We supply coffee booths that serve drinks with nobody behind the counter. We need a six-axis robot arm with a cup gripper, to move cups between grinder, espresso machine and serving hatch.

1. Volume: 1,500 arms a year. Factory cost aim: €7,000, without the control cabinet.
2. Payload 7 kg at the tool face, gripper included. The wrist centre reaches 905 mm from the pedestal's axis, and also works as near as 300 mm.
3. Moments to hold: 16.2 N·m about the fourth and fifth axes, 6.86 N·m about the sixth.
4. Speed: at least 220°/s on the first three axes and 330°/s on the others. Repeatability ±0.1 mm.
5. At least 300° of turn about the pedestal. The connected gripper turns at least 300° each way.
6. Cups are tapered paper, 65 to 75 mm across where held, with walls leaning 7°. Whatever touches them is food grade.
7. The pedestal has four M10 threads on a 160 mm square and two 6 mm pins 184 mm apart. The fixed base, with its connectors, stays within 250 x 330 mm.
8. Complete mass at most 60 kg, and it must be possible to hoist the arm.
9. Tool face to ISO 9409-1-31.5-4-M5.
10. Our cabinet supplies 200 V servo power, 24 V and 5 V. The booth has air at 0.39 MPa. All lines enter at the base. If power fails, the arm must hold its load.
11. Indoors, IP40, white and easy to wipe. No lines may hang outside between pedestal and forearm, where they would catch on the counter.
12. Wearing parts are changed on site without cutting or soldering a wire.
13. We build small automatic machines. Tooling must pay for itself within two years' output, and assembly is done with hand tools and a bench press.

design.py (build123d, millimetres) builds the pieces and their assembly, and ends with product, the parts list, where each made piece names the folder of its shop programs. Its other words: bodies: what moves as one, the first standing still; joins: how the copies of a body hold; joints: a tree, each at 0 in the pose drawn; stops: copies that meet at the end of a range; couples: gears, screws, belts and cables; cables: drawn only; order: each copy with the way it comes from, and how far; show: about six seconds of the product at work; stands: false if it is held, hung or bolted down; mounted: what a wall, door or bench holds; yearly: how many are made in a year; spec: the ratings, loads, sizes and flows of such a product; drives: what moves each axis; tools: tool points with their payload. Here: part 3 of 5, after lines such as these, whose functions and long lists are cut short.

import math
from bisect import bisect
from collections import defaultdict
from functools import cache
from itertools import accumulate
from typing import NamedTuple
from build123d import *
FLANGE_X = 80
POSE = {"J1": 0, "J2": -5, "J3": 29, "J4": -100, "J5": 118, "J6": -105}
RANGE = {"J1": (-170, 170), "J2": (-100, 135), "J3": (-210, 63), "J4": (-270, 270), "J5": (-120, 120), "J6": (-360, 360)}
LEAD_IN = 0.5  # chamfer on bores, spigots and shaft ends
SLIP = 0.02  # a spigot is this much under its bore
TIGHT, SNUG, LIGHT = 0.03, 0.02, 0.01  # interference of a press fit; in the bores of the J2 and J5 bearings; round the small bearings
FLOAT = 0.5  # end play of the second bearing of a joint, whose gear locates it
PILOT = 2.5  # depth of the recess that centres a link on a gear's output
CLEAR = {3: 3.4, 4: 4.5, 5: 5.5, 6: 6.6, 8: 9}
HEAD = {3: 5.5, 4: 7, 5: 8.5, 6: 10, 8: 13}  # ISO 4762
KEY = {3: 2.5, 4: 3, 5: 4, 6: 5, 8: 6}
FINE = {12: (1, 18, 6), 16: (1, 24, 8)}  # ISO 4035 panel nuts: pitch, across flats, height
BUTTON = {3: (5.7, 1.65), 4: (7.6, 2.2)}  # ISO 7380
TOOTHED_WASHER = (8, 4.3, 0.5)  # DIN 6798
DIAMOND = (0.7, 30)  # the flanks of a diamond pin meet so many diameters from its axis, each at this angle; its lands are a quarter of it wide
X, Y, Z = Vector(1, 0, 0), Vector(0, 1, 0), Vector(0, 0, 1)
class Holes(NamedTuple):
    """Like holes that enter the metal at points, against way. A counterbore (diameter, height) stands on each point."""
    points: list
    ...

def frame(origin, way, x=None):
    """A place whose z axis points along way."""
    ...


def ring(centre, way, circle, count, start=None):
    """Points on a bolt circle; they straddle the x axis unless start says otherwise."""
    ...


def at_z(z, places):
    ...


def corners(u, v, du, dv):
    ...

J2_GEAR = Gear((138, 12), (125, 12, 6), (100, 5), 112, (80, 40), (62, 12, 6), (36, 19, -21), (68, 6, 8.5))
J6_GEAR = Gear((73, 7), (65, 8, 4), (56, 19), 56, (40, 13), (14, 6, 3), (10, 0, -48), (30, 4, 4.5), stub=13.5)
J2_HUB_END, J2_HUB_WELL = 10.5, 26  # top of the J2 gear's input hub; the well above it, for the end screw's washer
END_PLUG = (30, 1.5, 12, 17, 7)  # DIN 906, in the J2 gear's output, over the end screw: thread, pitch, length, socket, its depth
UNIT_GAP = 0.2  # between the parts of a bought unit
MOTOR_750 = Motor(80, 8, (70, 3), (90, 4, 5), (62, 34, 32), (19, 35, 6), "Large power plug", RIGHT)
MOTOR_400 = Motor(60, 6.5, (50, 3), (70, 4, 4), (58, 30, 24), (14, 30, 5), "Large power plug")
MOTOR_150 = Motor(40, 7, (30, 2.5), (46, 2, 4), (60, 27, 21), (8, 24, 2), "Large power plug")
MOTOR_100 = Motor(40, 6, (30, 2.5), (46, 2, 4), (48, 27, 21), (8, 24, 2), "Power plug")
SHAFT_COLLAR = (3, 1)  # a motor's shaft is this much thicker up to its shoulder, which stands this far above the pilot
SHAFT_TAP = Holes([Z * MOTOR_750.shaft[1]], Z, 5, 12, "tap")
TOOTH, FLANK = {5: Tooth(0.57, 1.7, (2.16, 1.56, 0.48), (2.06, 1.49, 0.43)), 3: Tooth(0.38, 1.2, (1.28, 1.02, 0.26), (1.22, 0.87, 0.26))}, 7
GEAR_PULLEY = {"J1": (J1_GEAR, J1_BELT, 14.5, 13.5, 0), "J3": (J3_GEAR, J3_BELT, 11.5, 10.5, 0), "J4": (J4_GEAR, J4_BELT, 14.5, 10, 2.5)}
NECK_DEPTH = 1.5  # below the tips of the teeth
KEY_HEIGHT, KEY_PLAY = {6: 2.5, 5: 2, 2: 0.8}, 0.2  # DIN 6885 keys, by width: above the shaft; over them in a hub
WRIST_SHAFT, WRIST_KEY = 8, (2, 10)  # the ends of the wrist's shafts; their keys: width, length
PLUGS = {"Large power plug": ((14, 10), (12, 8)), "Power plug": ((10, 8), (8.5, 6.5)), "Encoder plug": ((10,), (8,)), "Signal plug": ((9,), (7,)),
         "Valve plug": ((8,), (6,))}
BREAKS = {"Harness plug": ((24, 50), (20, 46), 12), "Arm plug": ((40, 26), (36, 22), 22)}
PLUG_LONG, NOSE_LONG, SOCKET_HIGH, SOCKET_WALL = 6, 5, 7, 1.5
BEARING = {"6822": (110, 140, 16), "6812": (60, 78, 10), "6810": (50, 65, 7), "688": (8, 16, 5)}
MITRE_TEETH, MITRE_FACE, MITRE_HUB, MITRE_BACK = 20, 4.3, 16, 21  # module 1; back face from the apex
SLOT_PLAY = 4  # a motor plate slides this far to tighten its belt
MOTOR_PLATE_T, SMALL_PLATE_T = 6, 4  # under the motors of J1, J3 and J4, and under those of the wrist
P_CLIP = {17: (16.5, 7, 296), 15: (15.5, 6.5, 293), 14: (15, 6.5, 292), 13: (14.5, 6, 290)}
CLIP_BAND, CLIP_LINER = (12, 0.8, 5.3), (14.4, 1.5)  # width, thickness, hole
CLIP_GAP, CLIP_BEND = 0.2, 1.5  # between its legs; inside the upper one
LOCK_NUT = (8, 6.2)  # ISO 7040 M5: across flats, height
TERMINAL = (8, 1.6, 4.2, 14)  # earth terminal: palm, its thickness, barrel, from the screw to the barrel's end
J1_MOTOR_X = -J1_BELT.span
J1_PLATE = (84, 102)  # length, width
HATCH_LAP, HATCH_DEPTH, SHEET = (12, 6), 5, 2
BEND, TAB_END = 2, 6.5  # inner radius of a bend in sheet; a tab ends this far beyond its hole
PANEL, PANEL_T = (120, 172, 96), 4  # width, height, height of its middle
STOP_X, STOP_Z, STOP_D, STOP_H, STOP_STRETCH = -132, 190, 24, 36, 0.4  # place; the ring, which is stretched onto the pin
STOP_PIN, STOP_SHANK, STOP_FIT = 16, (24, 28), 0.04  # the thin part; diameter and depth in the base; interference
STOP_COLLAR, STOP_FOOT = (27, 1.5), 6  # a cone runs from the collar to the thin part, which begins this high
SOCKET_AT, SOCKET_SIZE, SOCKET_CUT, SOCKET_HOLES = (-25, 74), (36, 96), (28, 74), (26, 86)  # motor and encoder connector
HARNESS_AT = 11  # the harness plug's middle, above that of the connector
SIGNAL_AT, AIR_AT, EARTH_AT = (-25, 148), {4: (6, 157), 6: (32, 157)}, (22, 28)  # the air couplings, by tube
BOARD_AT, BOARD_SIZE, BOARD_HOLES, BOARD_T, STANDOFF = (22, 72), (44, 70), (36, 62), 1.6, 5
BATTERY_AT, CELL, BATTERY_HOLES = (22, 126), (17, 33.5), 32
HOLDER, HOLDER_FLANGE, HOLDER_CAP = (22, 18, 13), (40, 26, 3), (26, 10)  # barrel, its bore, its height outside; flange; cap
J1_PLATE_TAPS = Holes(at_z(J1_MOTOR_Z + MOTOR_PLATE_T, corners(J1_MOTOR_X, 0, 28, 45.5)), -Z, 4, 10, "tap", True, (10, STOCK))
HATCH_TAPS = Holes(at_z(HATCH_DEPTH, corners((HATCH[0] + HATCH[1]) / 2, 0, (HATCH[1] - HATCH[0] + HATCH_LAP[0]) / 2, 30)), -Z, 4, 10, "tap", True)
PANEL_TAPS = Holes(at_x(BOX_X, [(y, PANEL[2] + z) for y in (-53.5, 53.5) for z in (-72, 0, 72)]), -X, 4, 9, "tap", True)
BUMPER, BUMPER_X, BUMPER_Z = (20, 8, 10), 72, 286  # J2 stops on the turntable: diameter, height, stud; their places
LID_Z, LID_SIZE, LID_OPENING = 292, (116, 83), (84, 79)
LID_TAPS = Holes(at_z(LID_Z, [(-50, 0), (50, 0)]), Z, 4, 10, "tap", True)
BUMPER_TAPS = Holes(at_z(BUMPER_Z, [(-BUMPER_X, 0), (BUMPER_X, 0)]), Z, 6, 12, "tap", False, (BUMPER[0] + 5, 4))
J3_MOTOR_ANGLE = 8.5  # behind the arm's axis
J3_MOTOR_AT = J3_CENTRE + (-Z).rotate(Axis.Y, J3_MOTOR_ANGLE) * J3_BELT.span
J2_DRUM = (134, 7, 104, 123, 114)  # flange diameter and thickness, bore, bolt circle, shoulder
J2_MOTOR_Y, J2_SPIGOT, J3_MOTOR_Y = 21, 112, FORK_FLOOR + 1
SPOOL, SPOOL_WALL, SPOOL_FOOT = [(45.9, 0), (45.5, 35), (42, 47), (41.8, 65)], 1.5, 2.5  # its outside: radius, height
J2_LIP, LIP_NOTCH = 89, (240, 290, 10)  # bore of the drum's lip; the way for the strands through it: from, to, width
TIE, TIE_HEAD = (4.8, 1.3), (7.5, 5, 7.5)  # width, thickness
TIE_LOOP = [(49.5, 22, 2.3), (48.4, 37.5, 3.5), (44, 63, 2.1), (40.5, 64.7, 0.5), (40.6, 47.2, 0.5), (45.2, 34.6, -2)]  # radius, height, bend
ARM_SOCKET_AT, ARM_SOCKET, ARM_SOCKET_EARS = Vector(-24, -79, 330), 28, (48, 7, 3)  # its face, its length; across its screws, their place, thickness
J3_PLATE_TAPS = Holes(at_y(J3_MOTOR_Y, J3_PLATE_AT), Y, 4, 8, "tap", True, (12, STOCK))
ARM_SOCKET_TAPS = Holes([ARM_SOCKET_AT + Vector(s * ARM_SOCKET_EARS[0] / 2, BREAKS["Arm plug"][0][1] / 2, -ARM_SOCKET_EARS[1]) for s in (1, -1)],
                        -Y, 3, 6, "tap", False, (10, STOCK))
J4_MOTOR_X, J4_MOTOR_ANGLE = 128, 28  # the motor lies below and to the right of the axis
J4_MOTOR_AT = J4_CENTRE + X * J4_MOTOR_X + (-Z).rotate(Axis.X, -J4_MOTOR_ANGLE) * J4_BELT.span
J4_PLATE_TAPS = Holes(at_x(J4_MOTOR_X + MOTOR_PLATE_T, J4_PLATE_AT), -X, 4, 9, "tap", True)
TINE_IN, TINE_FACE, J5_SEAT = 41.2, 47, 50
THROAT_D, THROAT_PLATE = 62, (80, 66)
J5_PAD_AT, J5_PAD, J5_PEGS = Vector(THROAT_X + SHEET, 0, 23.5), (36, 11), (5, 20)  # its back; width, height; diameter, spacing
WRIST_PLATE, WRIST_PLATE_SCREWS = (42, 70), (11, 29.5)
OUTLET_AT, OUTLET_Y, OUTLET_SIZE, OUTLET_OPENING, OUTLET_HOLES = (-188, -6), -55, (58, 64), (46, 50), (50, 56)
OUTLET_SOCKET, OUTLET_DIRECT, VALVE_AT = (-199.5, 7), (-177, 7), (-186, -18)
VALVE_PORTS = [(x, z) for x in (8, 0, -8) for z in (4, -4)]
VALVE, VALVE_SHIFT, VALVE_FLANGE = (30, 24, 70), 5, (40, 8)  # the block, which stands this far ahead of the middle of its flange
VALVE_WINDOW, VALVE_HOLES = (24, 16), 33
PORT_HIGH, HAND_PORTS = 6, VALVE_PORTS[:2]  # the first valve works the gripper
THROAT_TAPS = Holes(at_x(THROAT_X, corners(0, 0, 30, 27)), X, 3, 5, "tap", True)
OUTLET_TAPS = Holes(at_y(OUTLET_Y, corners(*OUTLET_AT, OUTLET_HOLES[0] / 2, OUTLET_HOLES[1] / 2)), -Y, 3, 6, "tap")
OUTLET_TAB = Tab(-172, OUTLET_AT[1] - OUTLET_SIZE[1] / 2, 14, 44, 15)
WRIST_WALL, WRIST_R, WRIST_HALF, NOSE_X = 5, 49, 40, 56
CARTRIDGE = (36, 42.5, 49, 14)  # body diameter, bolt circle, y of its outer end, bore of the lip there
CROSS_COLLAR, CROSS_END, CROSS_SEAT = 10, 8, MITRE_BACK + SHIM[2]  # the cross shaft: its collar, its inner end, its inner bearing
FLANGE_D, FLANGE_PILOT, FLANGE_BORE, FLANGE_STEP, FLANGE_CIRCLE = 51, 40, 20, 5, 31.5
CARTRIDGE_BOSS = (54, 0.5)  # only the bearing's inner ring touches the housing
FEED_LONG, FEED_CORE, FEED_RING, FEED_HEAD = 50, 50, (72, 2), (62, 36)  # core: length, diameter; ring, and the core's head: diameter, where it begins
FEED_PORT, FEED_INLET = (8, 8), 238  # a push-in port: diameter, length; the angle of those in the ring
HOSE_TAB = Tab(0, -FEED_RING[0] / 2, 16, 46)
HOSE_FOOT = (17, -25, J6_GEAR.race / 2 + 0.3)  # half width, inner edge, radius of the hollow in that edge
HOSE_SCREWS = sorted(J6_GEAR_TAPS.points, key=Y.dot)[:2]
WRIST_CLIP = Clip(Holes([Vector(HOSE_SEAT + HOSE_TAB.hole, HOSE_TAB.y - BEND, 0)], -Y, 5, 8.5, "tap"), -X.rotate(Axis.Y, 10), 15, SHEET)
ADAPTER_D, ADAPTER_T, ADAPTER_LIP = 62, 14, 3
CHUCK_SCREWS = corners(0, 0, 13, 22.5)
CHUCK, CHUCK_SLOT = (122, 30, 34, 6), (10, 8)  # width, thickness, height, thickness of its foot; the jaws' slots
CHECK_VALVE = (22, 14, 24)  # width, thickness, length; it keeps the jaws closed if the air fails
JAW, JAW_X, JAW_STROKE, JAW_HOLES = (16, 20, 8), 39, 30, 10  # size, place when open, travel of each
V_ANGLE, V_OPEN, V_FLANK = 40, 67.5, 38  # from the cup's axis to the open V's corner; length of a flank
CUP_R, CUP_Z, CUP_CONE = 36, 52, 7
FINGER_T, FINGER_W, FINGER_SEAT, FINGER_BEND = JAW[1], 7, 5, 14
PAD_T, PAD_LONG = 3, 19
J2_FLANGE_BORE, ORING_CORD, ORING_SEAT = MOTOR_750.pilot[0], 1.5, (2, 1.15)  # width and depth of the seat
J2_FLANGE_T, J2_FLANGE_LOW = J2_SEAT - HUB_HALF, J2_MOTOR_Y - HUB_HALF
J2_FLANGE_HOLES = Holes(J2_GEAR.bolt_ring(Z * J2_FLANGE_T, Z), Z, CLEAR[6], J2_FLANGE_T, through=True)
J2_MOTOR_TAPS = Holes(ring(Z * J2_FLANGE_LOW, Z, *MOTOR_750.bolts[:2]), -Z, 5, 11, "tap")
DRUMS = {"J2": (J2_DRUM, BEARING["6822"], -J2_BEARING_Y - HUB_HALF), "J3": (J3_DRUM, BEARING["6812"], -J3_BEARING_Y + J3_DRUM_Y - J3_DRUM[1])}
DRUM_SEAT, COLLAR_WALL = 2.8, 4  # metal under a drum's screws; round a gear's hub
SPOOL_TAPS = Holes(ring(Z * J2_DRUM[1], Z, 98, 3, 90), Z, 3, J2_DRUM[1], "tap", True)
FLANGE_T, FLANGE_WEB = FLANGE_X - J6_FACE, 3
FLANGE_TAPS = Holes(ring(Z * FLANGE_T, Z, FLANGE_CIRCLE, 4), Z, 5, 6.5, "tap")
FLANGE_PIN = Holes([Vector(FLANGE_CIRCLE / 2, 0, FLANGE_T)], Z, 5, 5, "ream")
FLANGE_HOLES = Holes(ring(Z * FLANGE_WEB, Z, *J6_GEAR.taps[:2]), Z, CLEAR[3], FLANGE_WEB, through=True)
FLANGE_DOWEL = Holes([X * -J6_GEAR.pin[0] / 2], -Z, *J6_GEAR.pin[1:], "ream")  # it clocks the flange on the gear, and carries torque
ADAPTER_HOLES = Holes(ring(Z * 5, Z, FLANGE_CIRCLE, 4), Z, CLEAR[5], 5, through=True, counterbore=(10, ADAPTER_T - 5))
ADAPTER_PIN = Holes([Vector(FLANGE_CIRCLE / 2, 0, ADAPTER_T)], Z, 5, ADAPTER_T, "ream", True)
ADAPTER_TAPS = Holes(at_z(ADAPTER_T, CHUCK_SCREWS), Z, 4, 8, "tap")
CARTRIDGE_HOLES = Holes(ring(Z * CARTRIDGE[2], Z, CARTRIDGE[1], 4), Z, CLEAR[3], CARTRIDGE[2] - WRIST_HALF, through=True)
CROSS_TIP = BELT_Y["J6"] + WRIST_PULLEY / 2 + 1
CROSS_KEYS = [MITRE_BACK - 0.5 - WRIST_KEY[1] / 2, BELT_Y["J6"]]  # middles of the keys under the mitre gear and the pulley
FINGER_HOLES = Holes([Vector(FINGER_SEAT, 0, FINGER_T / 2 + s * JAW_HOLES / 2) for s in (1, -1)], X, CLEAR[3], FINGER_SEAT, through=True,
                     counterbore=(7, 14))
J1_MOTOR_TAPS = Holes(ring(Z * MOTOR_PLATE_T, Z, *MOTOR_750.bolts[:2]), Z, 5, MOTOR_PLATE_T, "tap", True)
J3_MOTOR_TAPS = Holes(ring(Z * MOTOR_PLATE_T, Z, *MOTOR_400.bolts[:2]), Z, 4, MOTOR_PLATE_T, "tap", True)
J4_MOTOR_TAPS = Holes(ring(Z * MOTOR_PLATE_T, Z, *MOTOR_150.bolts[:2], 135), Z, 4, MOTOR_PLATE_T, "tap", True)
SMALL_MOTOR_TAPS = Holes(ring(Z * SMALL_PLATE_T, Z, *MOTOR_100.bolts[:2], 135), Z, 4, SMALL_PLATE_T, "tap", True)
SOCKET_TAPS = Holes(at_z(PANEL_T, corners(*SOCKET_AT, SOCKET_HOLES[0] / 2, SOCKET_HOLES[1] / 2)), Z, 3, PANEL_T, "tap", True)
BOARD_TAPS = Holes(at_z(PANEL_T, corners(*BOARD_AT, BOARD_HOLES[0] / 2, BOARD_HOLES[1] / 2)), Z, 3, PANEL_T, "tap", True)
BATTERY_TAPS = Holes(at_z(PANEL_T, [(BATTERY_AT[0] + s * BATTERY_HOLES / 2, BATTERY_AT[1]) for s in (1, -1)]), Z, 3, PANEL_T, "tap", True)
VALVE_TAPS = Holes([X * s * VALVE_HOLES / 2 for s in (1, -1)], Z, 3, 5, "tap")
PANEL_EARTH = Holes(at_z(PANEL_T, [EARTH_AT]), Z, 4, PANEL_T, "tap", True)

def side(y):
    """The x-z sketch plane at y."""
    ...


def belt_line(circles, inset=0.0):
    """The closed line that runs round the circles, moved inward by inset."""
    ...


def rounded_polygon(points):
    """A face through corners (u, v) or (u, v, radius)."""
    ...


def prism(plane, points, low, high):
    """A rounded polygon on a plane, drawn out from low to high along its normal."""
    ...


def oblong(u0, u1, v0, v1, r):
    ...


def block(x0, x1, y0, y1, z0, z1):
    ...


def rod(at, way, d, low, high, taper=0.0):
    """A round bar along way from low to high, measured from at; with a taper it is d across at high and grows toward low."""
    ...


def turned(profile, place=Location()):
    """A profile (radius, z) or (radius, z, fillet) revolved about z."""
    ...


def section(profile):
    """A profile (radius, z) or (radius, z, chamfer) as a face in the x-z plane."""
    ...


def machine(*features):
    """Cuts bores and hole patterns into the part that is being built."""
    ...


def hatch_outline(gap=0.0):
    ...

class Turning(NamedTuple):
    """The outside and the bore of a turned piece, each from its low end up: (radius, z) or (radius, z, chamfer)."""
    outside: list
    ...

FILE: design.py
def j2_flange_turning():
    spigot, rim, motor, gear = (J2_SPIGOT - SLIP) / 2, J2_GEAR.flange[0] / 2, J2_FLANGE_BORE / 2, J2_GEAR.body[0] / 2
    floor, (wide, deep) = J2_FLANGE_T - J2_GEAR.body[1] - 0.5, ORING_SEAT
    low, top = J2_FLANGE_LOW, J2_FLANGE_T
    return Turning([(spigot, low, 1), (spigot, 0), (rim, 0, LEAD_IN), (rim, top, LEAD_IN)],
                   [(motor + wide, low), (motor + wide, low + deep), (motor, low + deep, 0.3), (motor, floor),
                    (gear, floor), (gear, top - deep, 0.3), (gear + wide, top - deep), (gear + wide, top)])


def make_j2_flange():
    """It centres the J2 motor on its gear, and both in the hub of the upper arm. An O-ring round each pilot keeps the grease between them."""
    with BuildPart() as flange:
        revolve(section(j2_flange_turning().profile), Axis.Z)
        machine(J2_FLANGE_HOLES, J2_MOTOR_TAPS)
    return flange.part


def drum_turning(joint, stock=0.0):
    """A hollow journal for a joint's second bearing, which is tight on it at J2 and floats on it at J3. The cables run through it."""
    (flange, thick, bore, _, shoulder), (seat, _, wide), gap = DRUMS[joint]
    fit, play = (SNUG, 0) if joint == "J2" else (-SLIP, FLOAT)
    rim, journal = (flange - SLIP) / 2, (seat + fit) / 2 + stock
    step, top = thick + gap - play, thick + gap + wide
    mouth = [(J2_LIP / 2, 0, 1), (J2_LIP / 2, thick, LEAD_IN), (bore / 2, thick)] if joint == "J2" else [(bore / 2, 0, 1)]
    return Turning([(rim, 0, LEAD_IN), (rim, thick, LEAD_IN), (shoulder / 2, thick), (shoulder / 2, step), (journal, step),
                    (journal, top, LEAD_IN + stock)], [*mouth, (bore / 2, top, 1)])


def lip_notch():
    """The middle line of the notch in the J2 drum's lip."""
    start, end, wide = LIP_NOTCH
    return Edge.make_circle((J2_DRUM[2] - wide) / 2 - 0.1, start_angle=start, end_angle=end)


def drum_holes(joint):
    _, thick, _, circle, _ = DRUMS[joint][0]
    return Holes(ring(Z * DRUM_SEAT, Z, circle, 6), Z, CLEAR[4], DRUM_SEAT, through=True, counterbore=(7.5, thick - DRUM_SEAT))


def make_drum(joint):
    with BuildPart() as drum:
        revolve(section(drum_turning(joint).profile), Axis.Z)
        machine(drum_holes(joint))
        if joint == "J2":
            with BuildSketch():
                SlotArc(lip_notch(), LIP_NOTCH[2])
            extrude(amount=J2_DRUM[1], mode=Mode.SUBTRACT)
            machine(SPOOL_TAPS)
    return drum.part


def tip_radius(belt, count):
    return belt.radius(count) - TOOTH[belt.pitch].sunk


def groove_points(form, tips):
    """A groove on the x axis, in a rim of radius tips: start, middle and end of the arc at one tip, at its root, and at the other tip."""
    deep, root, tip = form
    along, out = X.rotate(Axis.Z, FLANK), Y.rotate(Axis.Z, FLANK)
    centre = X * (tips - deep + root)
    foot = centre + out * (root + tip)
    knee = foot + along * (math.sqrt(foot.dot(along) ** 2 - foot.dot(foot) + (tips - tip) ** 2) - foot.dot(along))
    half = [centre + out * root, *(knee + way.normalized() * tip for way in (-out, knee.normalized() - out, knee))]
    return [*(Vector(p.X, -p.Y) for p in half[::-1]), X * (tips - deep), *half]


def groove_line(p):
    """Its three arcs, with the straight flanks between them."""
    arc = Edge.make_three_point_arc
    return [arc(*p[:3]), Edge.make_line(*p[2:4]), arc(*p[3:6]), Edge.make_line(*p[5:7]), arc(*p[6:])]


def pulley_outline(belt, count):
    """The section through a pulley's teeth; one groove lies on the x axis."""
    tips, step = tip_radius(belt, count), 360 / count
    points = groove_points(TOOTH[belt.pitch].groove, tips)
    land = Edge.make_three_point_arc(points[-1], (X * tips).rotate(Axis.Z, step / 2), points[0].rotate(Axis.Z, step))
    return Face(Wire([edge.rotate(Axis.Z, k * step) for k in range(count) for edge in (*groove_line(points), land)]))


def gear_pulley_turning(joint):
    """The pulley lies on the gear's hub at z = 0; its collar centres it there and guides the belt."""
    gear, belt, thick, teeth, neck = GEAR_PULLEY[joint]
    tips, hub, bore = tip_radius(belt, belt.driven), gear.hub[0] / 2, gear.shaft[1] / 2
    collar = max(hub + COLLAR_WALL, math.ceil(tips + 1.5))
    return Turning([(collar, -PILOT, 0.3), (collar, thick - teeth - neck), (tips, thick - teeth - neck), (tips, thick)],
                   [(hub, -PILOT, LEAD_IN), (hub, 0), (bore, 0), (bore, thick, LEAD_IN)])


def gear_pulley_holes(joint):
    gear, _, thick, *_ = GEAR_PULLEY[joint]
    return Holes(ring(Z * thick, Z, gear.hub[1], 6), Z, CLEAR[gear.hub[2]], thick, through=True)


def gear_pulley_neck(joint):
    """Diameter of the neck behind the teeth, and where it begins and ends."""
    _, belt, thick, teeth, neck = GEAR_PULLEY[joint]
    return 2 * (tip_radius(belt, belt.driven) - NECK_DEPTH), thick - teeth - neck, thick - teeth


def make_gear_pulley(joint):
    _, belt, thick, teeth, neck = GEAR_PULLEY[joint]
    outside = 2 * belt.radius(belt.driven)
    with BuildPart() as pulley:
        revolve(section(gear_pulley_turning(joint).profile), Axis.Z)
        if neck:
            add(tube(outside, *gear_pulley_neck(joint)), mode=Mode.SUBTRACT)
        with BuildSketch(Plane.XY.offset(thick)):
            Circle(outside / 2)
            add(pulley_outline(belt, belt.driven), mode=Mode.SUBTRACT)
        extrude(amount=-teeth, mode=Mode.SUBTRACT)
        machine(gear_pulley_holes(joint))
    return pulley.part


def cartridge_turning():
    """The right-hand journal of the wrist, which holds the bearings of the cross shaft; z counts from the wrist centre."""
    body, _, end, lip = CARTRIDGE
    journal, seat = (BEARING["6810"][0] + SNUG) / 2, (BEARING["688"][1] - LIGHT) / 2
    return Turning([((body - SLIP) / 2, CROSS_SEAT, LEAD_IN), ((body - SLIP) / 2, WRIST_HALF), (journal, WRIST_HALF, LEAD_IN), (journal, TINE_FACE),
                    (CARTRIDGE_BOSS[0] / 2, TINE_FACE), (CARTRIDGE_BOSS[0] / 2, end, 0.3)],
                   [(seat, CROSS_SEAT, LEAD_IN), (seat, TINE_FACE), (lip / 2, TINE_FACE), (lip / 2, end)])


def make_cartridge():
    with BuildPart() as cartridge:
        revolve(section(cartridge_turning().profile), Axis.Z)
        machine(CARTRIDGE_HOLES)
    return cartridge.part


def cross_shaft_turning(stock=0.0):
    """Its collar lies between the inner rings of its two bearings."""
    r, collar, wide = WRIST_SHAFT / 2 + stock, CROSS_COLLAR / 2, BEARING["688"][2]
    return Turning([(r, CROSS_END, LEAD_IN + stock), (r, CROSS_SEAT + wide), (collar, CROSS_SEAT + wide), (collar, TINE_FACE - wide),
                    (r, TINE_FACE - wide), (r, CROSS_TIP, LEAD_IN + stock)], [(0, CROSS_END), (0, CROSS_TIP)])


def keyway(z):
    """The floor of a keyway in the +x side of a wrist shaft."""
    return Plane((WRIST_SHAFT / 2 + KEY_HEIGHT[WRIST_KEY[0]] - WRIST_KEY[0], 0, z), x_dir=Z, z_dir=X)


def make_cross_shaft():
    with BuildPart() as shaft:
        revolve(section(cross_shaft_turning().profile), Axis.Z)
        with BuildSketch(*[keyway(z) for z in CROSS_KEYS]):
            SlotOverall(*WRIST_KEY[::-1])
        extrude(amount=WRIST_KEY[0], mode=Mode.SUBTRACT)
    return shaft.part


def stop_pin_turning():
    (d, deep), (collar, high) = STOP_SHANK, STOP_COLLAR
    shank, r, top = (d + STOP_FIT) / 2, STOP_PIN / 2, STOP_FOOT + STOP_H
    return Turning([(shank, -deep, 1), (shank, 0), (collar / 2, 0), (collar / 2, high), (r, STOP_FOOT), (r, top, 1)], [(0, -deep), (0, top)])


def make_stop_pin():
    with BuildPart() as pin:
        revolve(section(stop_pin_turning().profile), Axis.Z)
    return pin.part


def tool_flange_turning():
    step, pilot, seat = FLANGE_T - FLANGE_STEP, (FLANGE_PILOT - SLIP) / 2, J6_GEAR.output[0] / 2
    return Turning([(FLANGE_D / 2, -PILOT, LEAD_IN), (FLANGE_D / 2, step, LEAD_IN), (pilot, step), (pilot, FLANGE_T, LEAD_IN)],
                   [(seat, -PILOT, LEAD_IN), (seat, 0), (4, 0), (4, FLANGE_WEB), (FLANGE_BORE / 2, FLANGE_WEB), (FLANGE_BORE / 2, FLANGE_T, LEAD_IN)])


def make_tool_flange():
    with BuildPart() as flange:
        revolve(section(tool_flange_turning().profile), Axis.Z)
        machine(FLANGE_HOLES, FLANGE_TAPS, FLANGE_PIN, FLANGE_DOWEL)
    return flange.part


def adapter_turning():
    return Turning([(ADAPTER_D / 2, -ADAPTER_LIP, LEAD_IN), (ADAPTER_D / 2, ADAPTER_T, LEAD_IN)],
                   [(FLANGE_PILOT / 2, -ADAPTER_LIP, LEAD_IN), (FLANGE_PILOT / 2, 0), (9, 0), (9, ADAPTER_T, LEAD_IN)])


def make_adapter():
    """It sits on the pilot of the tool flange, and carries the air chuck."""
    with BuildPart() as adapter:
        revolve(section(adapter_turning().profile), Axis.Z)
        machine(ADAPTER_HOLES, ADAPTER_PIN, ADAPTER_TAPS)
    return adapter.part


# ================================================================ milled finger
def on_flank(end, along, behind=0.0):
    """A place on the front (1) or rear (-1) flank of a finger's V: so far from its corner, and so far behind the pads' faces."""
    return Vector(CUP_Z, V_OPEN - JAW_X) + Vector(end * along, behind).rotate(Axis.Z, -end * V_ANGLE)


def pad_place(end, up):
    inward = on_flank(end, 0) - on_flank(end, 0, 1)
    return frame(on_flank(end, V_FLANK - PAD_LONG / 2, PAD_T) + Z * FINGER_T / 2, up, inward.cross(up))


@cache
def make_finger():
    """It is screwed to a jaw by its heel, and opens in a V toward the cup."""
    half, back, slope = JAW[0] / 2, PAD_T + FINGER_W, math.tan(math.radians(V_ANGLE))
    inner, outer = (on_flank(1, -behind * slope, behind) for behind in (PAD_T, back))
    toe = (inner.X - (inner.Y + half) / slope, -half)
    with BuildPart() as finger:
        with BuildSketch():
            add(rounded_polygon([(0, -half), toe, (inner.X, inner.Y, FINGER_BEND), tuple(on_flank(1, V_FLANK, PAD_T))[:2],
                                 (*tuple(on_flank(1, V_FLANK, back))[:2], FINGER_W - 2), (outer.X, outer.Y, FINGER_BEND + FINGER_W), (0, half)]))
        extrude(amount=FINGER_T)
        machine(FINGER_HOLES)
    return finger.part


# ================================================================ sheet
def tab_face(tab):
    """The straight part of a tab; y is the height above the sheet's underside."""
    half, foot, top = tab.wide / 2, SHEET + BEND, tab.hole + TAB_END
    with BuildSketch() as sketch:
        add(rounded_polygon([(tab.middle(top) + half, top, 5), (tab.middle(top) - half, top, 5), (tab.x - half, foot), (tab.x + half, foot)]))
        with Locations((tab.middle(tab.hole), tab.hole)):
            Circle(CLEAR[5] / 2, mode=Mode.SUBTRACT)
    return sketch.face()


def plate(outline, thick, holes=(), slots=(), windows=(), taps=(), tab=None):
    """A plate on z = 0. holes: (diameter, places); slots: (width, angle, places); windows: outlines."""
    with BuildPart() as part:
        with BuildSketch():
            add(outline)
            for d, places in holes:
                with Locations(*places):
                    Circle(d / 2, mode=Mode.SUBTRACT)
            for wide, angle, places in slots:
                with Locations(*places):
                    SlotCenterToCenter(SLOT_PLAY, wide, angle, mode=Mode.SUBTRACT)
            for window in windows:
                add(rounded_polygon(window), mode=Mode.SUBTRACT)
        extrude(amount=thick)
        machine(*taps)
        if tab:
            with BuildSketch(side(tab.y)):
                with Locations((tab.x, thick / 2)):
                    Rectangle(tab.wide, thick)
            revolve(axis=Axis((0, tab.y, thick + BEND), -X), revolution_arc=90)
            extrude(side(tab.y - BEND) * tab_face(tab), amount=thick, dir=-Y)
    return part.part


def pane(u, v, size, r):
    return oblong(u - size[0] / 2, u + size[0] / 2, v - size[1] / 2, v + size[1] / 2, r)


def seen(holes, u, v, origin=Vector()):
    """The places of holes in a plate whose axes are u and v."""
    return [((p - origin).dot(u), (p - origin).dot(v)) for p in holes.points]


def make_j1_plate():
    return plate(rounded_polygon(pane(0, 0, J1_PLATE, 6)), MOTOR_PLATE_T, [(MOTOR_750.pilot[0] + 0.4, [(0, 0)])],
                 [(CLEAR[4], 0, seen(J1_PLATE_TAPS, X, Y, X * J1_MOTOR_X))], taps=[J1_MOTOR_TAPS])


def make_j3_plate():
    back, top, front = seen(J3_PLATE_TAPS, X, Z, J3_MOTOR_AT)
    foot = MOTOR_400.frame / 2 - 5
    outline = belt_line([(*front, 7), (*top, 7.5), (*back, 7.5), (-foot, foot, 6), (-foot, -foot, 6), (foot, -foot, 6)])
    return plate(Face(outline), MOTOR_PLATE_T, [(MOTOR_400.pilot[0] + 0.4, [(0, 0)])], [(CLEAR[4], 90 - J3_MOTOR_ANGLE, [back, top, front])],
                 taps=[J3_MOTOR_TAPS])


def make_j4_plate():
    """It covers the motor's face and both pads."""
    upper, lower = seen(J4_PLATE_TAPS, Y, Z, J4_MOTOR_AT)
    outline = belt_line([(*lower, 6), (21.5, 2, 5), (8, 8, 10), (*upper, 7), (-16, 16, 5), (-16, -16, 5), (16, -16.5, 5), (21.5, -16, 5)])
    return plate(Face(outline), MOTOR_PLATE_T, [(MOTOR_150.pilot[0] + 0.4, [(0, 0)])], [(CLEAR[4], 90 - J4_MOTOR_ANGLE, [upper, lower])],
                 taps=[J4_MOTOR_TAPS])


@cache
def make_wrist_plate():
    return plate(rounded_polygon(pane(0, 0, WRIST_PLATE, 5)), SMALL_PLATE_T, [(MOTOR_100.pilot[0] + 0.4, [(0, 0)])],
                 [(CLEAR[3], 0, corners(0, 0, *WRIST_PLATE_SCREWS))], taps=[SMALL_MOTOR_TAPS])


def make_panel():
    holes = [(CLEAR[4], seen(PANEL_TAPS, Y, Z)), (16.3, [SIGNAL_AT]), (12.3, list(AIR_AT.values())), (HOLDER[0] + 0.4, [BATTERY_AT])]
    return plate(rounded_polygon(pane(0, PANEL[2], PANEL[:2], 6)), PANEL_T, holes, windows=[pane(*SOCKET_AT, SOCKET_CUT, 2)],
                 taps=[SOCKET_TAPS, BOARD_TAPS, BATTERY_TAPS, PANEL_EARTH])


def make_bottom_plate():
    return plate(rounded_polygon(hatch_outline()), SHEET, [(CLEAR[4], seen(HATCH_TAPS, X, Y))])


def make_lid():
    return plate(rounded_polygon(pane(0, 0, LID_SIZE, 12)), SHEET, [(CLEAR[4], seen(LID_TAPS, X, Y))])


def make_throat_plate():
    holes = [(CLEAR[3], seen(THROAT_TAPS, Y, Z)), (J5_PEGS[0] + 0.2, corners(0, 0, J5_PEGS[1] / 2, J5_PAD_AT.Z))]
    return plate(rounded_polygon(pane(0, 0, THROAT_PLATE, 4)), SHEET, holes)


def make_outlet_plate():
    holes = [(CLEAR[3], seen(OUTLET_TAPS, X, Z) + seen(VALVE_TAPS, X, Y, -Vector(*VALVE_AT))), (12.3, [OUTLET_SOCKET, OUTLET_DIRECT])]
    return plate(rounded_polygon(pane(*OUTLET_AT, OUTLET_SIZE, 5)), SHEET, holes, windows=[pane(*VALVE_AT, VALVE_WINDOW, 2)], tab=OUTLET_TAB)


def make_hose_bracket():
    """It lies under two screws of the J6 gear, and holds the hose's clip and the ring of the feed-through."""
    half, inner, hollow = HOSE_FOOT
    with BuildSketch() as foot:
        add(rounded_polygon(oblong(-half, half, HOSE_TAB.y, inner, 2)))
        Circle(hollow, mode=Mode.SUBTRACT)
    return plate(foot.face(), SHEET, [(CLEAR[4], [(-p.Z, p.Y) for p in HOSE_SCREWS])], tab=HOSE_TAB)


def make_board():
    return plate(rounded_polygon(pane(0, 0, BOARD_SIZE, 2)), BOARD_T, [(3.2, corners(0, 0, BOARD_HOLES[0] / 2, BOARD_HOLES[1] / 2))])


# ================================================================ bought: gears and motors
def tube(outer, bore, low, high):
    """A plain ring along z."""
    return turned([(bore / 2, low), (outer / 2, low), (outer / 2, high), (bore / 2, high)])


def key_bar(d, key, low, high, hub=False):
    """What a key adds to the +x side of its shaft, or takes from a hub."""
    half = key / 2 + SLIP * hub
    return block(0, d / 2 + KEY_HEIGHT[key] + KEY_PLAY * hub, -half, half, low, high)


def output_taps(gear):
    return Holes(ring(Z * gear.output[1], Z, *gear.taps[:2]), Z, gear.taps[2], 2.5 * gear.taps[2] + 0.5, "tap")


def hub_taps(gear):
    return Holes(ring(Z * gear.shaft[2], Z, gear.hub[1], 6), -Z, gear.hub[2], -gear.shaft[2] - gear.body[1] - UNIT_GAP, "tap", True)


def gear_housing(gear):
    (flange, thick), (body, deep), top = gear.flange, gear.body, gear.output[1] - 3
    eye, seat = gear.shaft[0] / 2 + UNIT_GAP, gear.output[0] / 2 + UNIT_GAP
    below = [(eye, -deep), (body / 2, -deep, LEAD_IN), (body / 2, 0)] if deep else [(eye, 0)]
    above = [(gear.race / 2, thick), (gear.race / 2, top, LEAD_IN), (seat, top), (seat, gear.well), (eye, gear.well)]
    with BuildPart() as housing:
        revolve(section([*below, (flange / 2, 0), (flange / 2, thick), *above]), Axis.Z)
        machine(Holes(gear.bolt_ring(Z * thick, Z), Z, CLEAR[gear.bolts[2]], thick, through=True))
    return housing.part


def gear_output(gear):
    (d, top), low = gear.output, gear.well + UNIT_GAP
    eye = gear.shaft[0] / 2 + UNIT_GAP if gear.hub else 0 if gear.stub else END_PLUG[0] / 2
    with BuildPart() as output:
        revolve(section([(eye, low), (d / 2, low), (d / 2, top, LEAD_IN), (eye, top)]), Axis.Z)
        machine(output_taps(gear), Holes([Vector(-gear.pin[0] / 2, 0, top)], Z, *gear.pin[1:]))
    return output.part


def gear_input(gear):
    """A hollow shaft, a keyed shaft with a shoulder, or a hub that slides onto the motor's key."""
    d, bore, low = gear.shaft
    with BuildPart() as shaft:
        if gear.hub:
            add([tube(d, bore, low, gear.output[1] - 0.5), tube(gear.hub[0], bore, low, -gear.body[1] - UNIT_GAP)])
            machine(hub_taps(gear))
        elif gear.stub:
            r, step = WRIST_SHAFT / 2, low + gear.stub
            revolve(section([(0, low), (r, low, LEAD_IN), (r, step), (d / 2, step), (d / 2, gear.well), (0, gear.well)]), Axis.Z)
            with BuildSketch(keyway(gear.key)):
                SlotOverall(*WRIST_KEY[::-1])
            extrude(amount=WRIST_KEY[0], mode=Mode.SUBTRACT)
        else:
            r, well = (bore + SLIP) / 2, J2_HUB_WELL / 2
            revolve(section([(r, low, LEAD_IN), (d / 2, low, LEAD_IN), (d / 2, gear.well), (well, gear.well), (well, J2_HUB_END), (r, J2_HUB_END)]),
                    Axis.Z)
            add(key_bar(bore, MOTOR_750.shaft[2], low, J2_HUB_END, True), mode=Mode.SUBTRACT)
    return shaft.part


def end_cap():
    """A screw plug with its outer end on z = 0. It seals in its thread, with sealant; the thread's taper is left off"""
    d, pitch, long, flats, deep = END_PLUG
    with BuildPart() as cap:
        revolve(section([(0, -long), (d / 2, -long, 0.6 * pitch), (d / 2, 0, 0.6 * pitch), (0, 0)]), Axis.Z)
        with BuildSketch():
            RegularPolygon(flats / 2, 6, major_radius=False)
        extrude(amount=-deep, mode=Mode.SUBTRACT)
    return cap.part


def motor_outline(motor):
    """The frame, with its corners relieved for the screws."""
    relief = motor.bolts[0] - HEAD[motor.bolts[2]] - 1.5
    with BuildSketch() as outline:
        Rectangle(motor.frame, motor.frame)
        Rectangle(relief, relief, 45, mode=Mode.INTERSECT)
    return outline.sketch


def motor_screws(motor, z):
    return ring(Z * z, Z, *motor.bolts[:2], 135)


def plug_places(motor):
    """Where the power plug and the encoder plug bear on their sockets; they stand out along +y."""
    at = Vector(0, motor.frame / 2 - 1 - PLUG_LONG, -sum(motor.lengths[:2]) - 7)
    return {name: frame(at + X * s * (PLUGS[name][0][0] / 2 + SOCKET_WALL + 1), Y)
            for name, s in ((motor.plug, motor.hand), ("Encoder plug", -motor.hand))}


@cache
def motor_stator(motor):
    with BuildPart() as stator:
        with BuildSketch():
            Rectangle(motor.frame, motor.frame)
            Circle((motor.bolts[0] + HEAD[motor.bolts[2]] + 1) / 2, mode=Mode.INTERSECT)
        extrude(amount=-motor.flange)
        extrude(motor_outline(motor), amount=-motor.lengths[0])
        add(tube(motor.pilot[0], 0, 0, motor.pilot[1]))
        add([tube(motor.shaft[0] + SHAFT_COLLAR[0] + 2 * UNIT_GAP, 0, -200, 9),
             tube(motor.frame / 2 + 2 * UNIT_GAP, 0, -motor.lengths[0], -motor.flange - 4)], mode=Mode.SUBTRACT)
        machine(Holes(motor_screws(motor, 0), Z, CLEAR[motor.bolts[2]], motor.flange, through=True))
    return stator.part


@cache
def motor_brake(motor):
    """The power socket is a lug of its metal case, which reaches back beside the encoder."""
    place, (wide, thick), end = plug_places(motor)[motor.plug], PLUGS[motor.plug][0], -sum(motor.lengths[:2])
    x, y, z = place.position
    with BuildPart() as brake:
        extrude(Pos(Z * -motor.lengths[0]) * motor_outline(motor), amount=-motor.lengths[1])
        add(block(x - wide / 2 - SOCKET_WALL, x + wide / 2 + SOCKET_WALL, y - SOCKET_HIGH, y, z - thick / 2 - SOCKET_WALL, end))
        add([tube(motor.shaft[0] + 2 * UNIT_GAP, 0, -200, 0), place * plug_nose(motor.plug)], mode=Mode.SUBTRACT)
    return brake.part


@cache
def motor_encoder(motor):
    top, place = -sum(motor.lengths[:2]), plug_places(motor)["Encoder plug"]
    with BuildPart() as encoder:
        add(tube(motor.frame - 3, 0, top - motor.lengths[2], top))
        fillet(encoder.edges().sort_by(Axis.Z)[0], 2)
        add(block(-99, 99, place.position.Y - SOCKET_HIGH, 99, -200, 0), mode=Mode.SUBTRACT)
        with Locations(place):
            Cylinder(PLUGS["Encoder plug"][0][0] / 2 + SOCKET_WALL / 2, SOCKET_HIGH + 1, align=(Align.CENTER, Align.CENTER, Align.MAX))
            add(plug_nose("Encoder plug"), mode=Mode.SUBTRACT)
    return encoder.part


@cache
def motor_rotor(motor):
    (d, long, key), rear, front = motor.shaft, UNIT_GAP - sum(motor.lengths[:2]), -motor.flange - 4 - UNIT_GAP
    with BuildPart() as rotor:
        revolve(section([(0, rear), (d / 2, rear), (d / 2, long, LEAD_IN), (0, long)]), Axis.Z)
        add([tube(motor.frame / 2, 0, UNIT_GAP - motor.lengths[0], front), tube(d + SHAFT_COLLAR[0], 0, front, motor.pilot[1] + SHAFT_COLLAR[1]),
             key_bar(d, key, long * 0.35, long - 1)])
        if motor == MOTOR_750:
            machine(SHAFT_TAP)
    return rotor.part


def plug_nose(name, over=0.0):
    """A cut corner or a flat is its key."""
    wide, *thick = ((size + over) / 2 for size in PLUGS[name][1])
    if not thick:
        return tube(2 * wide, 0, -NOSE_LONG, 0) - block(wide - 1, 9, -9, 9, -9, 9)
    return prism(Plane.XY, [(wide, thick[0] - 2), (wide - 2, thick[0]), (-wide, thick[0]), (-wide, -thick[0]), (wide, -thick[0])], -NOSE_LONG, 0)


@cache
def plug(name):
    body = PLUGS[name][0]
    with BuildPart() as part:
        add([prism(Plane.XY, pane(0, 0, body, 1), 0, PLUG_LONG) if len(body) > 1 else tube(body[0], 0, 0, PLUG_LONG), plug_nose(name, LIGHT)])
        if len(body) == 1:  # the nose is a shroud round the contacts, which are left off
            add(tube(PLUGS[name][1][0] - 3, 0, -NOSE_LONG, 0), mode=Mode.SUBTRACT)
    return part.part


def break_nose(name, over=0.0):
    """A cut corner is its key."""
    wide, thick = ((size + over) / 2 for size in BREAKS[name][1])
    return prism(Plane.XY, [(wide, thick - 4), (wide - 4, thick), (-wide, thick), (-wide, -thick), (wide, -thick)], -NOSE_LONG, 0)


def break_plug(name):
    """It bears on its socket at z = 0; its contacts are left off"""
    body, _, long = BREAKS[name]
    with BuildPart() as part:
        add([prism(Plane.XY, pane(0, 0, body, 3), 0, long), break_nose(name, LIGHT)])
    return part.part


def arm_socket():
    """Its face lies on z = 0, and its two ears lie on the arm at +y."""
    body, (across, down, thick) = BREAKS["Arm plug"][0], ARM_SOCKET_EARS
    with BuildPart() as socket:
        add(prism(Plane.XY, pane(0, 0, body, 3), -ARM_SOCKET, 0))
        add(prism(side(body[1] / 2), pane(0, -down, (across + 8, 8), 3), 0, thick))
        add(break_nose("Arm plug"), mode=Mode.SUBTRACT)
        machine(Holes([p - ARM_SOCKET_AT for p in ARM_SOCKET_TAPS.points], Y, CLEAR[3], thick, through=True))
    return socket.part


# ================================================================ bought: belts, pulleys, mitre gears, bearings
def pulley_tap(belt, motor):
    """The key carries the torque; the set screw lies across it, and holds the pulley in line."""
    tips, d = tip_radius(belt, belt.driver), motor.shaft[0]
    return Holes([Y * tips], Y, 4 if d > WRIST_SHAFT else 3, tips - d / 2 + 0.4, "tap", True)


@cache
def motor_pulley(belt, motor, flanged=True):
    """A keyed pulley, with the middle of its belt on z = 0."""
    tips, half, (bore, _, key) = tip_radius(belt, belt.driver), belt.width / 2 + belt.play, motor.shaft
    with BuildPart() as pulley:
        extrude(pulley_outline(belt, belt.driver), amount=half, both=True)
        if flanged:
            add([tube(2 * tips + 4.5, 0, *span) for span in ((-half - 1, -half), (half, half + 1))])
        Hole(bore / 2)
        add(key_bar(bore, key, -20, 20, True), mode=Mode.SUBTRACT)
        machine(pulley_tap(belt, motor))
    return pulley.part


def toothed_belt(belt):
    """It runs round the driven pulley at the origin and the motor's pulley on the +x axis."""
    (sunk, back, _, form), long = TOOTH[belt.pitch], belt.teeth * belt.pitch
    wheels = [(0, 0, belt.radius(belt.driven)), (belt.span, 0, belt.radius(belt.driver))]
    line = belt_line(wheels)
    start = line.param_at_point((-belt.radius(belt.driven), 0, 0))
    # The form of one tooth is laid along the pitch line again and again.
    teeth = [[line @ s + (line % s).rotate(Axis.Z, 90) * (sunk + long - p.X) for p in groove_points(form, long)
              for s in [(start + k / belt.teeth + p.Y / long) % 1]] for k in range(belt.teeth)]
    inside = Wire([edge for tooth, following in zip(teeth, teeth[1:] + teeth[:1])
                   for edge in (*groove_line(tooth), Edge.make_line(tooth[-1], following[0]))])
    with BuildPart() as part:
        extrude(Face(belt_line(wheels, sunk - back), [inside]), amount=belt.width / 2, both=True)
    return part.part


MITRE_TAP = Holes([Vector(0, MITRE_HUB / 2, MITRE_BACK - 4.5)], Y, 3, 4.4, "tap", True)

@cache
def mitre_gear():
    """The apex of its cones lies at the origin, and a gap between its teeth on the +x side."""
    pitch, cone = MITRE_TEETH / 2, MITRE_TEETH / math.sqrt(2)
    toe, up = 1 - MITRE_FACE / cone, Vector(1, -1).normalized()
    tip, root = Vector(pitch, pitch) + up, Vector(pitch, pitch) - up * 1.25
    base, bore = cone * math.cos(math.radians(20)), WRIST_SHAFT / 2

    def flank(r):
        lean = math.acos(min(base / r, 1))
        half = (math.pi / 2 + 0.1) / (2 * cone) + math.tan(lean) - lean - (math.tan(math.radians(20)) - math.radians(20))
        return Vector(pitch, r * math.sin(half), pitch) + Vector(up.X, 0, up.Y) * (r * math.cos(half) - cone)

    left = [flank(cone + step) for step in (-1.25, 0, 1.3)]
    right = [Vector(p.X, -p.Y, p.Z) for p in left]
    gap = Solid.make_loft([Wire([Edge.make_three_point_arc(*(p * k for p in left)), Edge.make_line(left[2] * k, right[2] * k),
                                 Edge.make_three_point_arc(*(p * k for p in right[::-1])), Edge.make_line(right[0] * k, left[0] * k)])
                           for k in (toe - 0.1, 1.1)], True)
    hub = MITRE_HUB / 2
    with BuildPart() as gear:
        revolve(section([(bore, root.Y * toe + 0.2), (root.X * toe - 0.2, root.Y * toe + 0.2), (tip.X * toe, tip.Y * toe), (tip.X, tip.Y),
                         (hub, 2 * pitch - hub),
                         (hub, MITRE_BACK - 0.5), (CROSS_COLLAR / 2, MITRE_BACK - 0.5), (CROSS_COLLAR / 2, MITRE_BACK), (bore, MITRE_BACK)]), Axis.Z)
        with PolarLocations(0, MITRE_TEETH):
            add(gap, mode=Mode.SUBTRACT)
        add(key_bar(WRIST_SHAFT, WRIST_KEY[0], 0, MITRE_BACK, True), mode=Mode.SUBTRACT)
        machine(MITRE_TAP)
    return gear.part


@cache
def bearing_ring(name, outer):
    bore, outside, wide = BEARING[name]
    land, ball = bore / 2 + (outside - bore) / 6 + 0.1 * outer, wide / 5 + 0.1 * (not outer)
    track = [(land, 0, 0.3), (land, wide / 2 - ball), (land - ball / 2, wide / 2 - ball), (land - ball / 2, wide / 2 + ball), (land, wide / 2 + ball),
             (land, wide, 0.3)]
    r = (outside if outer else bore) / 2
    return Solid.revolve(section([*track, (r, wide, 0.3), (r, 0, 0.3)]), 360, Axis.Z)


# ================================================================ bought: fasteners and fittings
@cache
def screw(d, length, button=False):
    head, high = BUTTON[d] if button else (HEAD[d], d)
    with BuildPart() as part:
        crown = [(head / 2, 0.15 * high), (0.42 * head, 0.55 * high), (0.25 * head, high)] if button else [(head / 2, high, d / 12)]
        revolve(section([(0, -length), (d / 2, -length, d / 10), (d / 2, 0), (head / 2, 0), *crown, (0, high)]), Axis.Z)
        with BuildSketch(Plane.XY.offset(high)):
            RegularPolygon((KEY[d] - 0.5 * button) / 2, 6, major_radius=False)
        extrude(amount=-0.55 * high, mode=Mode.SUBTRACT)
    return part.part


@cache
def set_screw(d, length):
    with BuildPart() as part:
        revolve(section([(0, -length), (d / 2, -length, d / 8), (d / 2, 0), (0, 0)]), Axis.Z)
        with BuildSketch():
            RegularPolygon(d / 4, 6, major_radius=False)
        extrude(amount=-d / 2, mode=Mode.SUBTRACT)
    return part.part


@cache
def dowel(d, length):
    return Solid.revolve(section([(0, 0), (d / 2, 0, LEAD_IN), (d / 2, length, LEAD_IN), (0, length)]), 360, Axis.Z)


@cache
def diamond_pin(d, length):
    """Its lower half is a round shank. Its head is relieved to two lands, so it locates along y and leaves room along x."""
    r, head, tip = (d + TIGHT) / 2, (d - SLIP) / 2, DIAMOND[0] * d
    flank = tip * math.tan(math.radians(DIAMOND[1]))
    with BuildPart() as pin:
        revolve(section([(0, 0), (r, 0, LEAD_IN), (r, length / 2), (head, length / 2), (head, length, LEAD_IN), (0, length)]), Axis.Z)
        with BuildSketch(Plane.XY.offset(length / 2)):
            Circle(d)
            Polygon((flank, 0), (0, tip), (-flank, 0), (0, -tip), align=None, mode=Mode.SUBTRACT)
        extrude(amount=length / 2, mode=Mode.SUBTRACT)
    return pin.part


@cache
def parallel_key():
    with BuildPart() as key:
        with BuildSketch():
            SlotOverall(*WRIST_KEY[::-1])
        extrude(amount=WRIST_KEY[0])
    return key.part


@cache
def bumper():
    """A domed urethane pad on a steel plate, which lies on z = 0 with its stud below."""
    d, high, stud = BUMPER
    r = BUMPER_TAPS.d / 2
    return turned([(0, -stud), (r, -stud), (r, 0), (d / 2, 0), (d / 2, high, 5), (0, high)])


@cache
def spacer(d, bore, length):
    return tube(d, bore, 0, length)


def o_ring(bore):
    return Solid.make_torus((bore + ORING_CORD) / 2, ORING_CORD / 2)


@cache
def panel_nut(d):
    with BuildPart() as nut:
        with BuildSketch():
            RegularPolygon(FINE[d][1] / 2, 6, major_radius=False)
            Circle(d / 2, mode=Mode.SUBTRACT)
        extrude(amount=FINE[d][2])
    return nut.part


def lock_nut():
    across, high = LOCK_NUT
    with BuildPart() as nut:
        with BuildSketch():
            RegularPolygon(across / 2, 6, major_radius=False)
        extrude(amount=0.7 * high)
        add(tube(across - 0.4, 0, 0, high))
        Hole(5 / 2)
    return nut.part


def bulkhead_end(d):
    return -PANEL_T - FINE[d][2] - 1


@cache
def bulkhead(d, bore, high, air=False):
    """A round socket or air coupling; its collar lies on z = 0, and its thread goes down through the panel."""
    with BuildPart() as part:
        add([tube(d + 4, 0, 0, 3), tube(d, 0, bulkhead_end(d), high)])
        add(tube(bore, 0, bulkhead_end(d) if air else 1, high), mode=Mode.SUBTRACT)
    return part.part


def socket_back(d):
    return frame(Z * bulkhead_end(d), -Z)


def signal_socket(d, bore, high):
    """The harness plugs into its back."""
    return bulkhead(d, bore, high) - socket_back(d) * plug_nose("Signal plug")


def round_plug():
    """An M12 plug for the gripper's sensors; it bears on its socket at z = 0."""
    return turned([(0, -4), (4.5 + TIGHT / 2, -4), (4.5 + TIGHT / 2, 0), (7, 0), (7, 7), (5.5, 7), (5.5, 12), (3, 17), (0, 17)])


SOCKET_BACK = frame(Vector(0, -HARNESS_AT, -14), -Z)


def main_socket():
    """The motor and encoder connector; its flange lies on z = 0, and the harness plugs into its back."""
    with BuildPart() as socket:
        add([prism(Plane.XY, pane(0, 0, SOCKET_SIZE, 3), 0, 4),
             prism(Plane.XY, pane(0, 0, (SOCKET_CUT[0] - 1, SOCKET_CUT[1] - 1), 3), SOCKET_BACK.position.Z, 18)])
        add([prism(Plane.XY, pane(0, 0, (SOCKET_CUT[0] - 5, SOCKET_CUT[1] - 5), 2), 6, 18), SOCKET_BACK * break_nose("Harness plug")],
            mode=Mode.SUBTRACT)
        with Locations(Z * 6):
            with GridLocations(6, 6, 3, 10):
                Box(1.5, 1.5, 8, align=(Align.CENTER, Align.CENTER, Align.MIN))
        machine(Holes(at_z(4, corners(0, 0, SOCKET_HOLES[0] / 2, SOCKET_HOLES[1] / 2)), Z, CLEAR[3], 4, through=True))
    return socket.part


CELL_FOOT = HOLDER[2] - CELL[1]
HOLDER_TAGS = [Vector(pole * 5, 0, CELL_FOOT - 6) for pole in (-1, 1)]


def battery_holder():
    """Its flange lies on the outside of the panel at z = 0. The cell stands on a sprung contact, and is changed from outside with the power on."""
    barrel, bore, high = HOLDER
    with BuildPart() as holder:
        add([prism(Plane.XY, pane(0, 0, HOLDER_FLANGE[:2], 4), 0, HOLDER_FLANGE[2]), tube(barrel, 0, CELL_FOOT - 3, high),
             *(block(p.X - 1.5, p.X + 1.5, -0.3, 0.3, p.Z, CELL_FOOT) for p in HOLDER_TAGS)])
        add(tube(bore, 0, CELL_FOOT - 1, high), mode=Mode.SUBTRACT)
        add(tube(6, 0, CELL_FOOT - 1, CELL_FOOT))
        machine(Holes(at_z(HOLDER_FLANGE[2], [(s * BATTERY_HOLES / 2, 0) for s in (1, -1)]), Z, CLEAR[3], HOLDER_FLANGE[2], through=True))
    return holder.part


def battery_cap():
    """It screws onto the holder, and its contact bears on the cell at z = 0."""
    (d, high), r = HOLDER_CAP, HOLDER[0] / 2
    with BuildPart() as cap:
        revolve(section([(0, 0), (r, 0), (r, 2 - high), (d / 2, 2 - high), (d / 2, 2, 1), (0, 2)]), Axis.Z)
        with PolarLocations(d / 2 + 0.5, 12):
            Cylinder(1.2, 2 * high, mode=Mode.SUBTRACT)
    return cap.part


def battery():
    return tube(CELL[0], 0, 0, CELL[1])


@cache
def earth_terminal():
    """A bare ring terminal; its palm lies on z = 0, and its wire leaves along +x."""
    palm, thick, barrel, end = TERMINAL
    with BuildPart() as terminal:
        add([tube(palm, 0, 0, thick), block(0, end / 2 + 1, -barrel / 4, barrel / 4, 0, thick), rod(Z * barrel / 2, X, barrel, end / 2, end)])
        Hole(TOOTHED_WASHER[1] / 2)
    return terminal.part


VALVE_INLET, VALVE_SOCKET = Vector(VALVE_SHIFT, 0, -VALVE[2] - 4), frame(Vector(-4, VALVE[1] / 2, -28), Y)


def valve_block():
    """Three 5/2 valves, 7 wide, lie side by side on a manifold; six 4 mm outlets stand up from its end, through the plate."""
    with BuildPart() as valves:
        add([prism(Plane.XY, pane(VALVE_SHIFT, 0, VALVE[:2], 3), -VALVE[2], 0),
             prism(Plane.XY, pane(0, 0, (VALVE_FLANGE[0], VALVE[1]), 3), -VALVE_FLANGE[1], 0), Pos(VALVE_INLET) * tube(7, 4, 0, 4)])
        with Locations(*VALVE_PORTS):
            add(tube(7, 4, 0, PORT_HIGH))
        add(VALVE_SOCKET * plug_nose("Valve plug"), mode=Mode.SUBTRACT)
        machine(VALVE_TAPS)
    return valves.part


@cache
def blanking_plug(d):
    """Its head bears on a push-in port at z = 0."""
    r = (d + TIGHT) / 2
    return turned([(0, -5), (r, -5), (r, 0), (0.7 * d, 0), (0.7 * d, 4, 1), (0, 4)])


def band_tie():
    """A cable tie round the band and the rim of the J2 spool; x is the radius there, and y the height on the spool."""
    (wide, thick), (rim, top) = TIE, SPOOL[-1]
    with BuildPart() as tie:
        extrude(Face(belt_line(TIE_LOOP, -thick), [belt_line(TIE_LOOP)]), amount=wide / 2, both=True)
        with Locations((rim + 1, top + 0.3 + TIE_HEAD[1] / 2)):
            Box(*TIE_HEAD)
    return tie.part


def tie_mount():
    with BuildPart() as mount:
        add(prism(Plane.XY, pane(0, 0, (16, 10), 3), 0, 9))
        add([block(-4.5, 4.5, -9, 9, 3, 9), block(-9, 9, -2.5, 2.5, 5, 7)], mode=Mode.SUBTRACT)
        Hole(CLEAR[4] / 2)
    return mount.part


def clip_middle(bore):
    """Height of the middle of a P-clip's loop."""
    return bore / 2 + CLIP_LINER[1] + CLIP_BAND[1]


@cache
def p_clip(bore):
    """The steel band. It closes round a bundle that runs along y above the origin; its lower leg lies on z = 0, with the screw at +x."""
    (wide, thick, hole), reach, middle = CLIP_BAND, P_CLIP[bore][0], clip_middle(bore)
    r, bend, end, upper = middle - thick / 2, CLIP_BEND + thick / 2, reach + wide / 2, 1.5 * thick + CLIP_GAP
    fall = math.asin((middle - upper - bend) / (r + bend))
    knee, fall = (r + bend) * math.cos(fall), math.degrees(fall)
    with BuildPart() as clip:
        with BuildLine(Plane.XZ) as path:
            Line((end, thick / 2), (0, thick / 2))
            CenterArc((0, middle), r, -90, -270 - fall)
            CenterArc((knee, upper + bend), bend, 180 - fall, 90 + fall)
            Line((knee, upper), (end, upper))
        with BuildSketch(Plane((end, 0, thick / 2), x_dir=Y, z_dir=-X)):
            Rectangle(wide, thick)
        sweep(path=path.line)
        with Locations((reach, 0)):
            Cylinder(hole / 2, 10, mode=Mode.SUBTRACT)
        fillet(clip.edges().filter_by(Axis.Z).group_by(Axis.X)[-1], 0.4 * wide)
    return clip.part


@cache
def p_clip_liner(bore):
    """The rubber channel that grips the band's edges; the screw presses its lips flat below."""
    (band, thick, _), (wide, rubber), (_, run, arc) = CLIP_BAND, CLIP_LINER, P_CLIP[bore]
    with BuildPart() as liner:
        with BuildSketch(Plane.YZ) as channel:
            with Locations((0, rubber / 2)):
                Rectangle(wide, rubber + 2 * thick)
            with Locations((0, thick / 2)):
                Rectangle(band + 0.1, thick + 0.1, mode=Mode.SUBTRACT)
            with Locations((0, -thick / 2)):
                Rectangle(band - 4, 2 * thick, mode=Mode.SUBTRACT)
        extrude(amount=run)
        revolve(channel.sketch, Axis(Z * clip_middle(bore), Y), arc)
        split(bisect_by=Plane.XY)
    return liner.part


def radial(angle, r, z):
    """A place that looks outward from the z axis."""
    way = X.rotate(Axis.Z, angle)
    return frame(way * r + Z * z, way, Z)


# Two push-in ports and the gland of the sensor lead: in the ring of the feed-through, and in the head of its core
FEED_INLETS = [radial(FEED_INLET, FEED_RING[0] / 2, z) for z in (12, 21, 30)]
FEED_OUTLETS = [radial(angle, FEED_HEAD[0] / 2, (FEED_HEAD[1] + FEED_LONG - FLANGE_STEP) / 2) for angle in (99, 81, 60)]
FEED_TAP = Holes([Vector(HOSE_TAB.y - BEND, 0, WRIST_CLIP.tap.points[0].X - FLANGE_X)], -X, 5, WRIST_CLIP.tap.depth, "tap")


def feed_ring():
    (d, low), high = FEED_RING, FEED_HEAD[1] - UNIT_GAP
    with BuildPart() as part:
        add([tube(d, FEED_CORE + 2 * UNIT_GAP, low, high), block(FEED_TAP.points[0].X, 4 - d / 2, -HOSE_TAB.wide / 2, HOSE_TAB.wide / 2, high - 14, high)])
        with Locations(*FEED_INLETS):
            add(tube(FEED_PORT[0], 4, -1, FEED_PORT[1]))
        machine(FEED_TAP)
    return part.part


def feed_core():
    """The gripper's four screws go right through it."""
    r, head, pilot, step = FEED_CORE / 2, FEED_HEAD[0] / 2, FLANGE_PILOT / 2, FEED_LONG - FLANGE_STEP
    with BuildPart() as part:
        revolve(section([(0, 0), (pilot, 0), (pilot, -ADAPTER_LIP, LEAD_IN), (r, -ADAPTER_LIP, LEAD_IN), (r, FEED_HEAD[1]), (head, FEED_HEAD[1]),
                         (head, step), (pilot - SLIP / 2, step), (pilot - SLIP / 2, FEED_LONG, LEAD_IN), (0, FEED_LONG)]), Axis.Z)
        with Locations(*FEED_OUTLETS):
            add(tube(FEED_PORT[0], 4, -1, FEED_PORT[1]))
        machine(Holes(ring(Z * FEED_LONG, Z, FLANGE_CIRCLE, 4), Z, CLEAR[5], FEED_LONG, through=True),
                Holes([X * FLANGE_CIRCLE / 2], -Z, 5, 6), Holes([Vector(FLANGE_CIRCLE / 2, 0, FEED_LONG)], Z, 5, 5))
    return part.part


CHUCK_PORTS = [Vector(x, CHUCK[1] / 2, 20) for x in (-4.5, 4.5)]
JAW_TAPS = Holes(at_z(JAW[2], [(0, s * JAW_HOLES / 2) for s in (1, -1)]), Z, 3, 7, "tap")


def chuck_body():
    wide, thick, high, foot = CHUCK
    with BuildPart() as body:
        add([tube(ADAPTER_D, 0, 0, foot), prism(Plane.XY, pane(0, 0, (wide, thick), 3), 0, high), *(rod(p, Y, 8, 0, 10) for p in CHUCK_PORTS)])
        add([rod(p, Y, 4, 0, 10) for p in CHUCK_PORTS], mode=Mode.SUBTRACT)
        add([block(s * (JAW_X - JAW_STROKE - JAW[0] / 2), s * (JAW_X + JAW[0] / 2), -CHUCK_SLOT[0] / 2, CHUCK_SLOT[0] / 2, high - CHUCK_SLOT[1], high)
             for s in (1, -1)], mode=Mode.SUBTRACT)
        machine(Holes(at_z(foot, CHUCK_SCREWS), Z, CLEAR[4], foot, through=True))
    return body.part


def check_valve():
    """A piloted check valve for each of two lines, with a button that vents them. Its two nipples go into the chuck's ports, whose ends lie at z = 0."""
    wide, thick, long = CHECK_VALVE
    with BuildPart() as valve:
        add([prism(Plane.XY, pane(0, 0, (wide, thick), 2), 0, long), rod((-wide / 2, 0, long / 2), -X, 6, -1, 1.5)])
        with Locations(*[X * p.X for p in CHUCK_PORTS]):
            add(tube(4 + TIGHT, 2.5, -5, 1))
            add(tube(4, 0, long - 8, long), mode=Mode.SUBTRACT)
    return valve.part


@cache
def chuck_jaw():
    with BuildPart() as jaw:
        add([block(-JAW[0] / 2, JAW[0] / 2, -JAW[1] / 2, JAW[1] / 2, 0.05, JAW[2]),
             block(-JAW[0] / 2, JAW[0] / 2, 0.05 - CHUCK_SLOT[0] / 2, CHUCK_SLOT[0] / 2 - 0.05, 0.05 - CHUCK_SLOT[1], 1)])
        machine(JAW_TAPS)
    return jaw.part


# ================================================================ how it goes together
PLACES, BODIES, JOINS, JOINTS, COUPLES = defaultdict(list), defaultdict(list), [], [], []


def rounded(vector):
    return [round(v, 4) for v in vector]


class Link(NamedTuple):
    """A frame that moves with one body of the robot."""
    body: str
    place: Location

    def at(self, place, body=None):
        return Link(body or self.body, self.place * place)

    def point(self, p):
        return rounded((self.place * Pos(p)).position)

    def way(self, v):
        return rounded((self.place * Pos(v)).position - self.place.position)

    def fit(self, piece, *places):
        """Sets copies of a piece here, and names them."""
        names = []
        for place in places or [Location()]:
            PLACES[piece].append(self.place * place)
            names.append(f"{piece}-{len(PLACES[piece])}")
        BODIES[self.body] += names
        return names

    def put(self, copies, way, travel):
        return {"put": copies, "from": self.way(way), "travel": travel}

    def mount(self, piece, places, way, travel):
        return self.put(self.fit(piece, *places), way, travel)

    def bolt(self, holes, grip, length, travel=60, kind="Screw"):
        """Screws into tapped holes, through what lies on them."""
        return self.mount(f"{kind} M{holes.d}x{length}", [frame(p + holes.way * grip, holes.way) for p in holes.points], holes.way, travel)

    def group(self, name, steps, way, travel):
        return [{"group": name, "steps": steps}, self.put([f"@{name}"], way, travel)]

    def hinge(self, name, moves, at, axis):
        JOINTS.append({"name": name, "type": "hinge", "on": self.body, "moves": moves, "at": self.point(at), "axis": self.way(axis)})
        if name in RANGE:
            JOINTS[-1]["range"] = [end - POSE[name] for end in RANGE[name]]


BASE = Link("base", Rot(0, 0, 180))
SHOULDER = BASE.at(Rot(0, 0, POSE["J1"]), "shoulder")
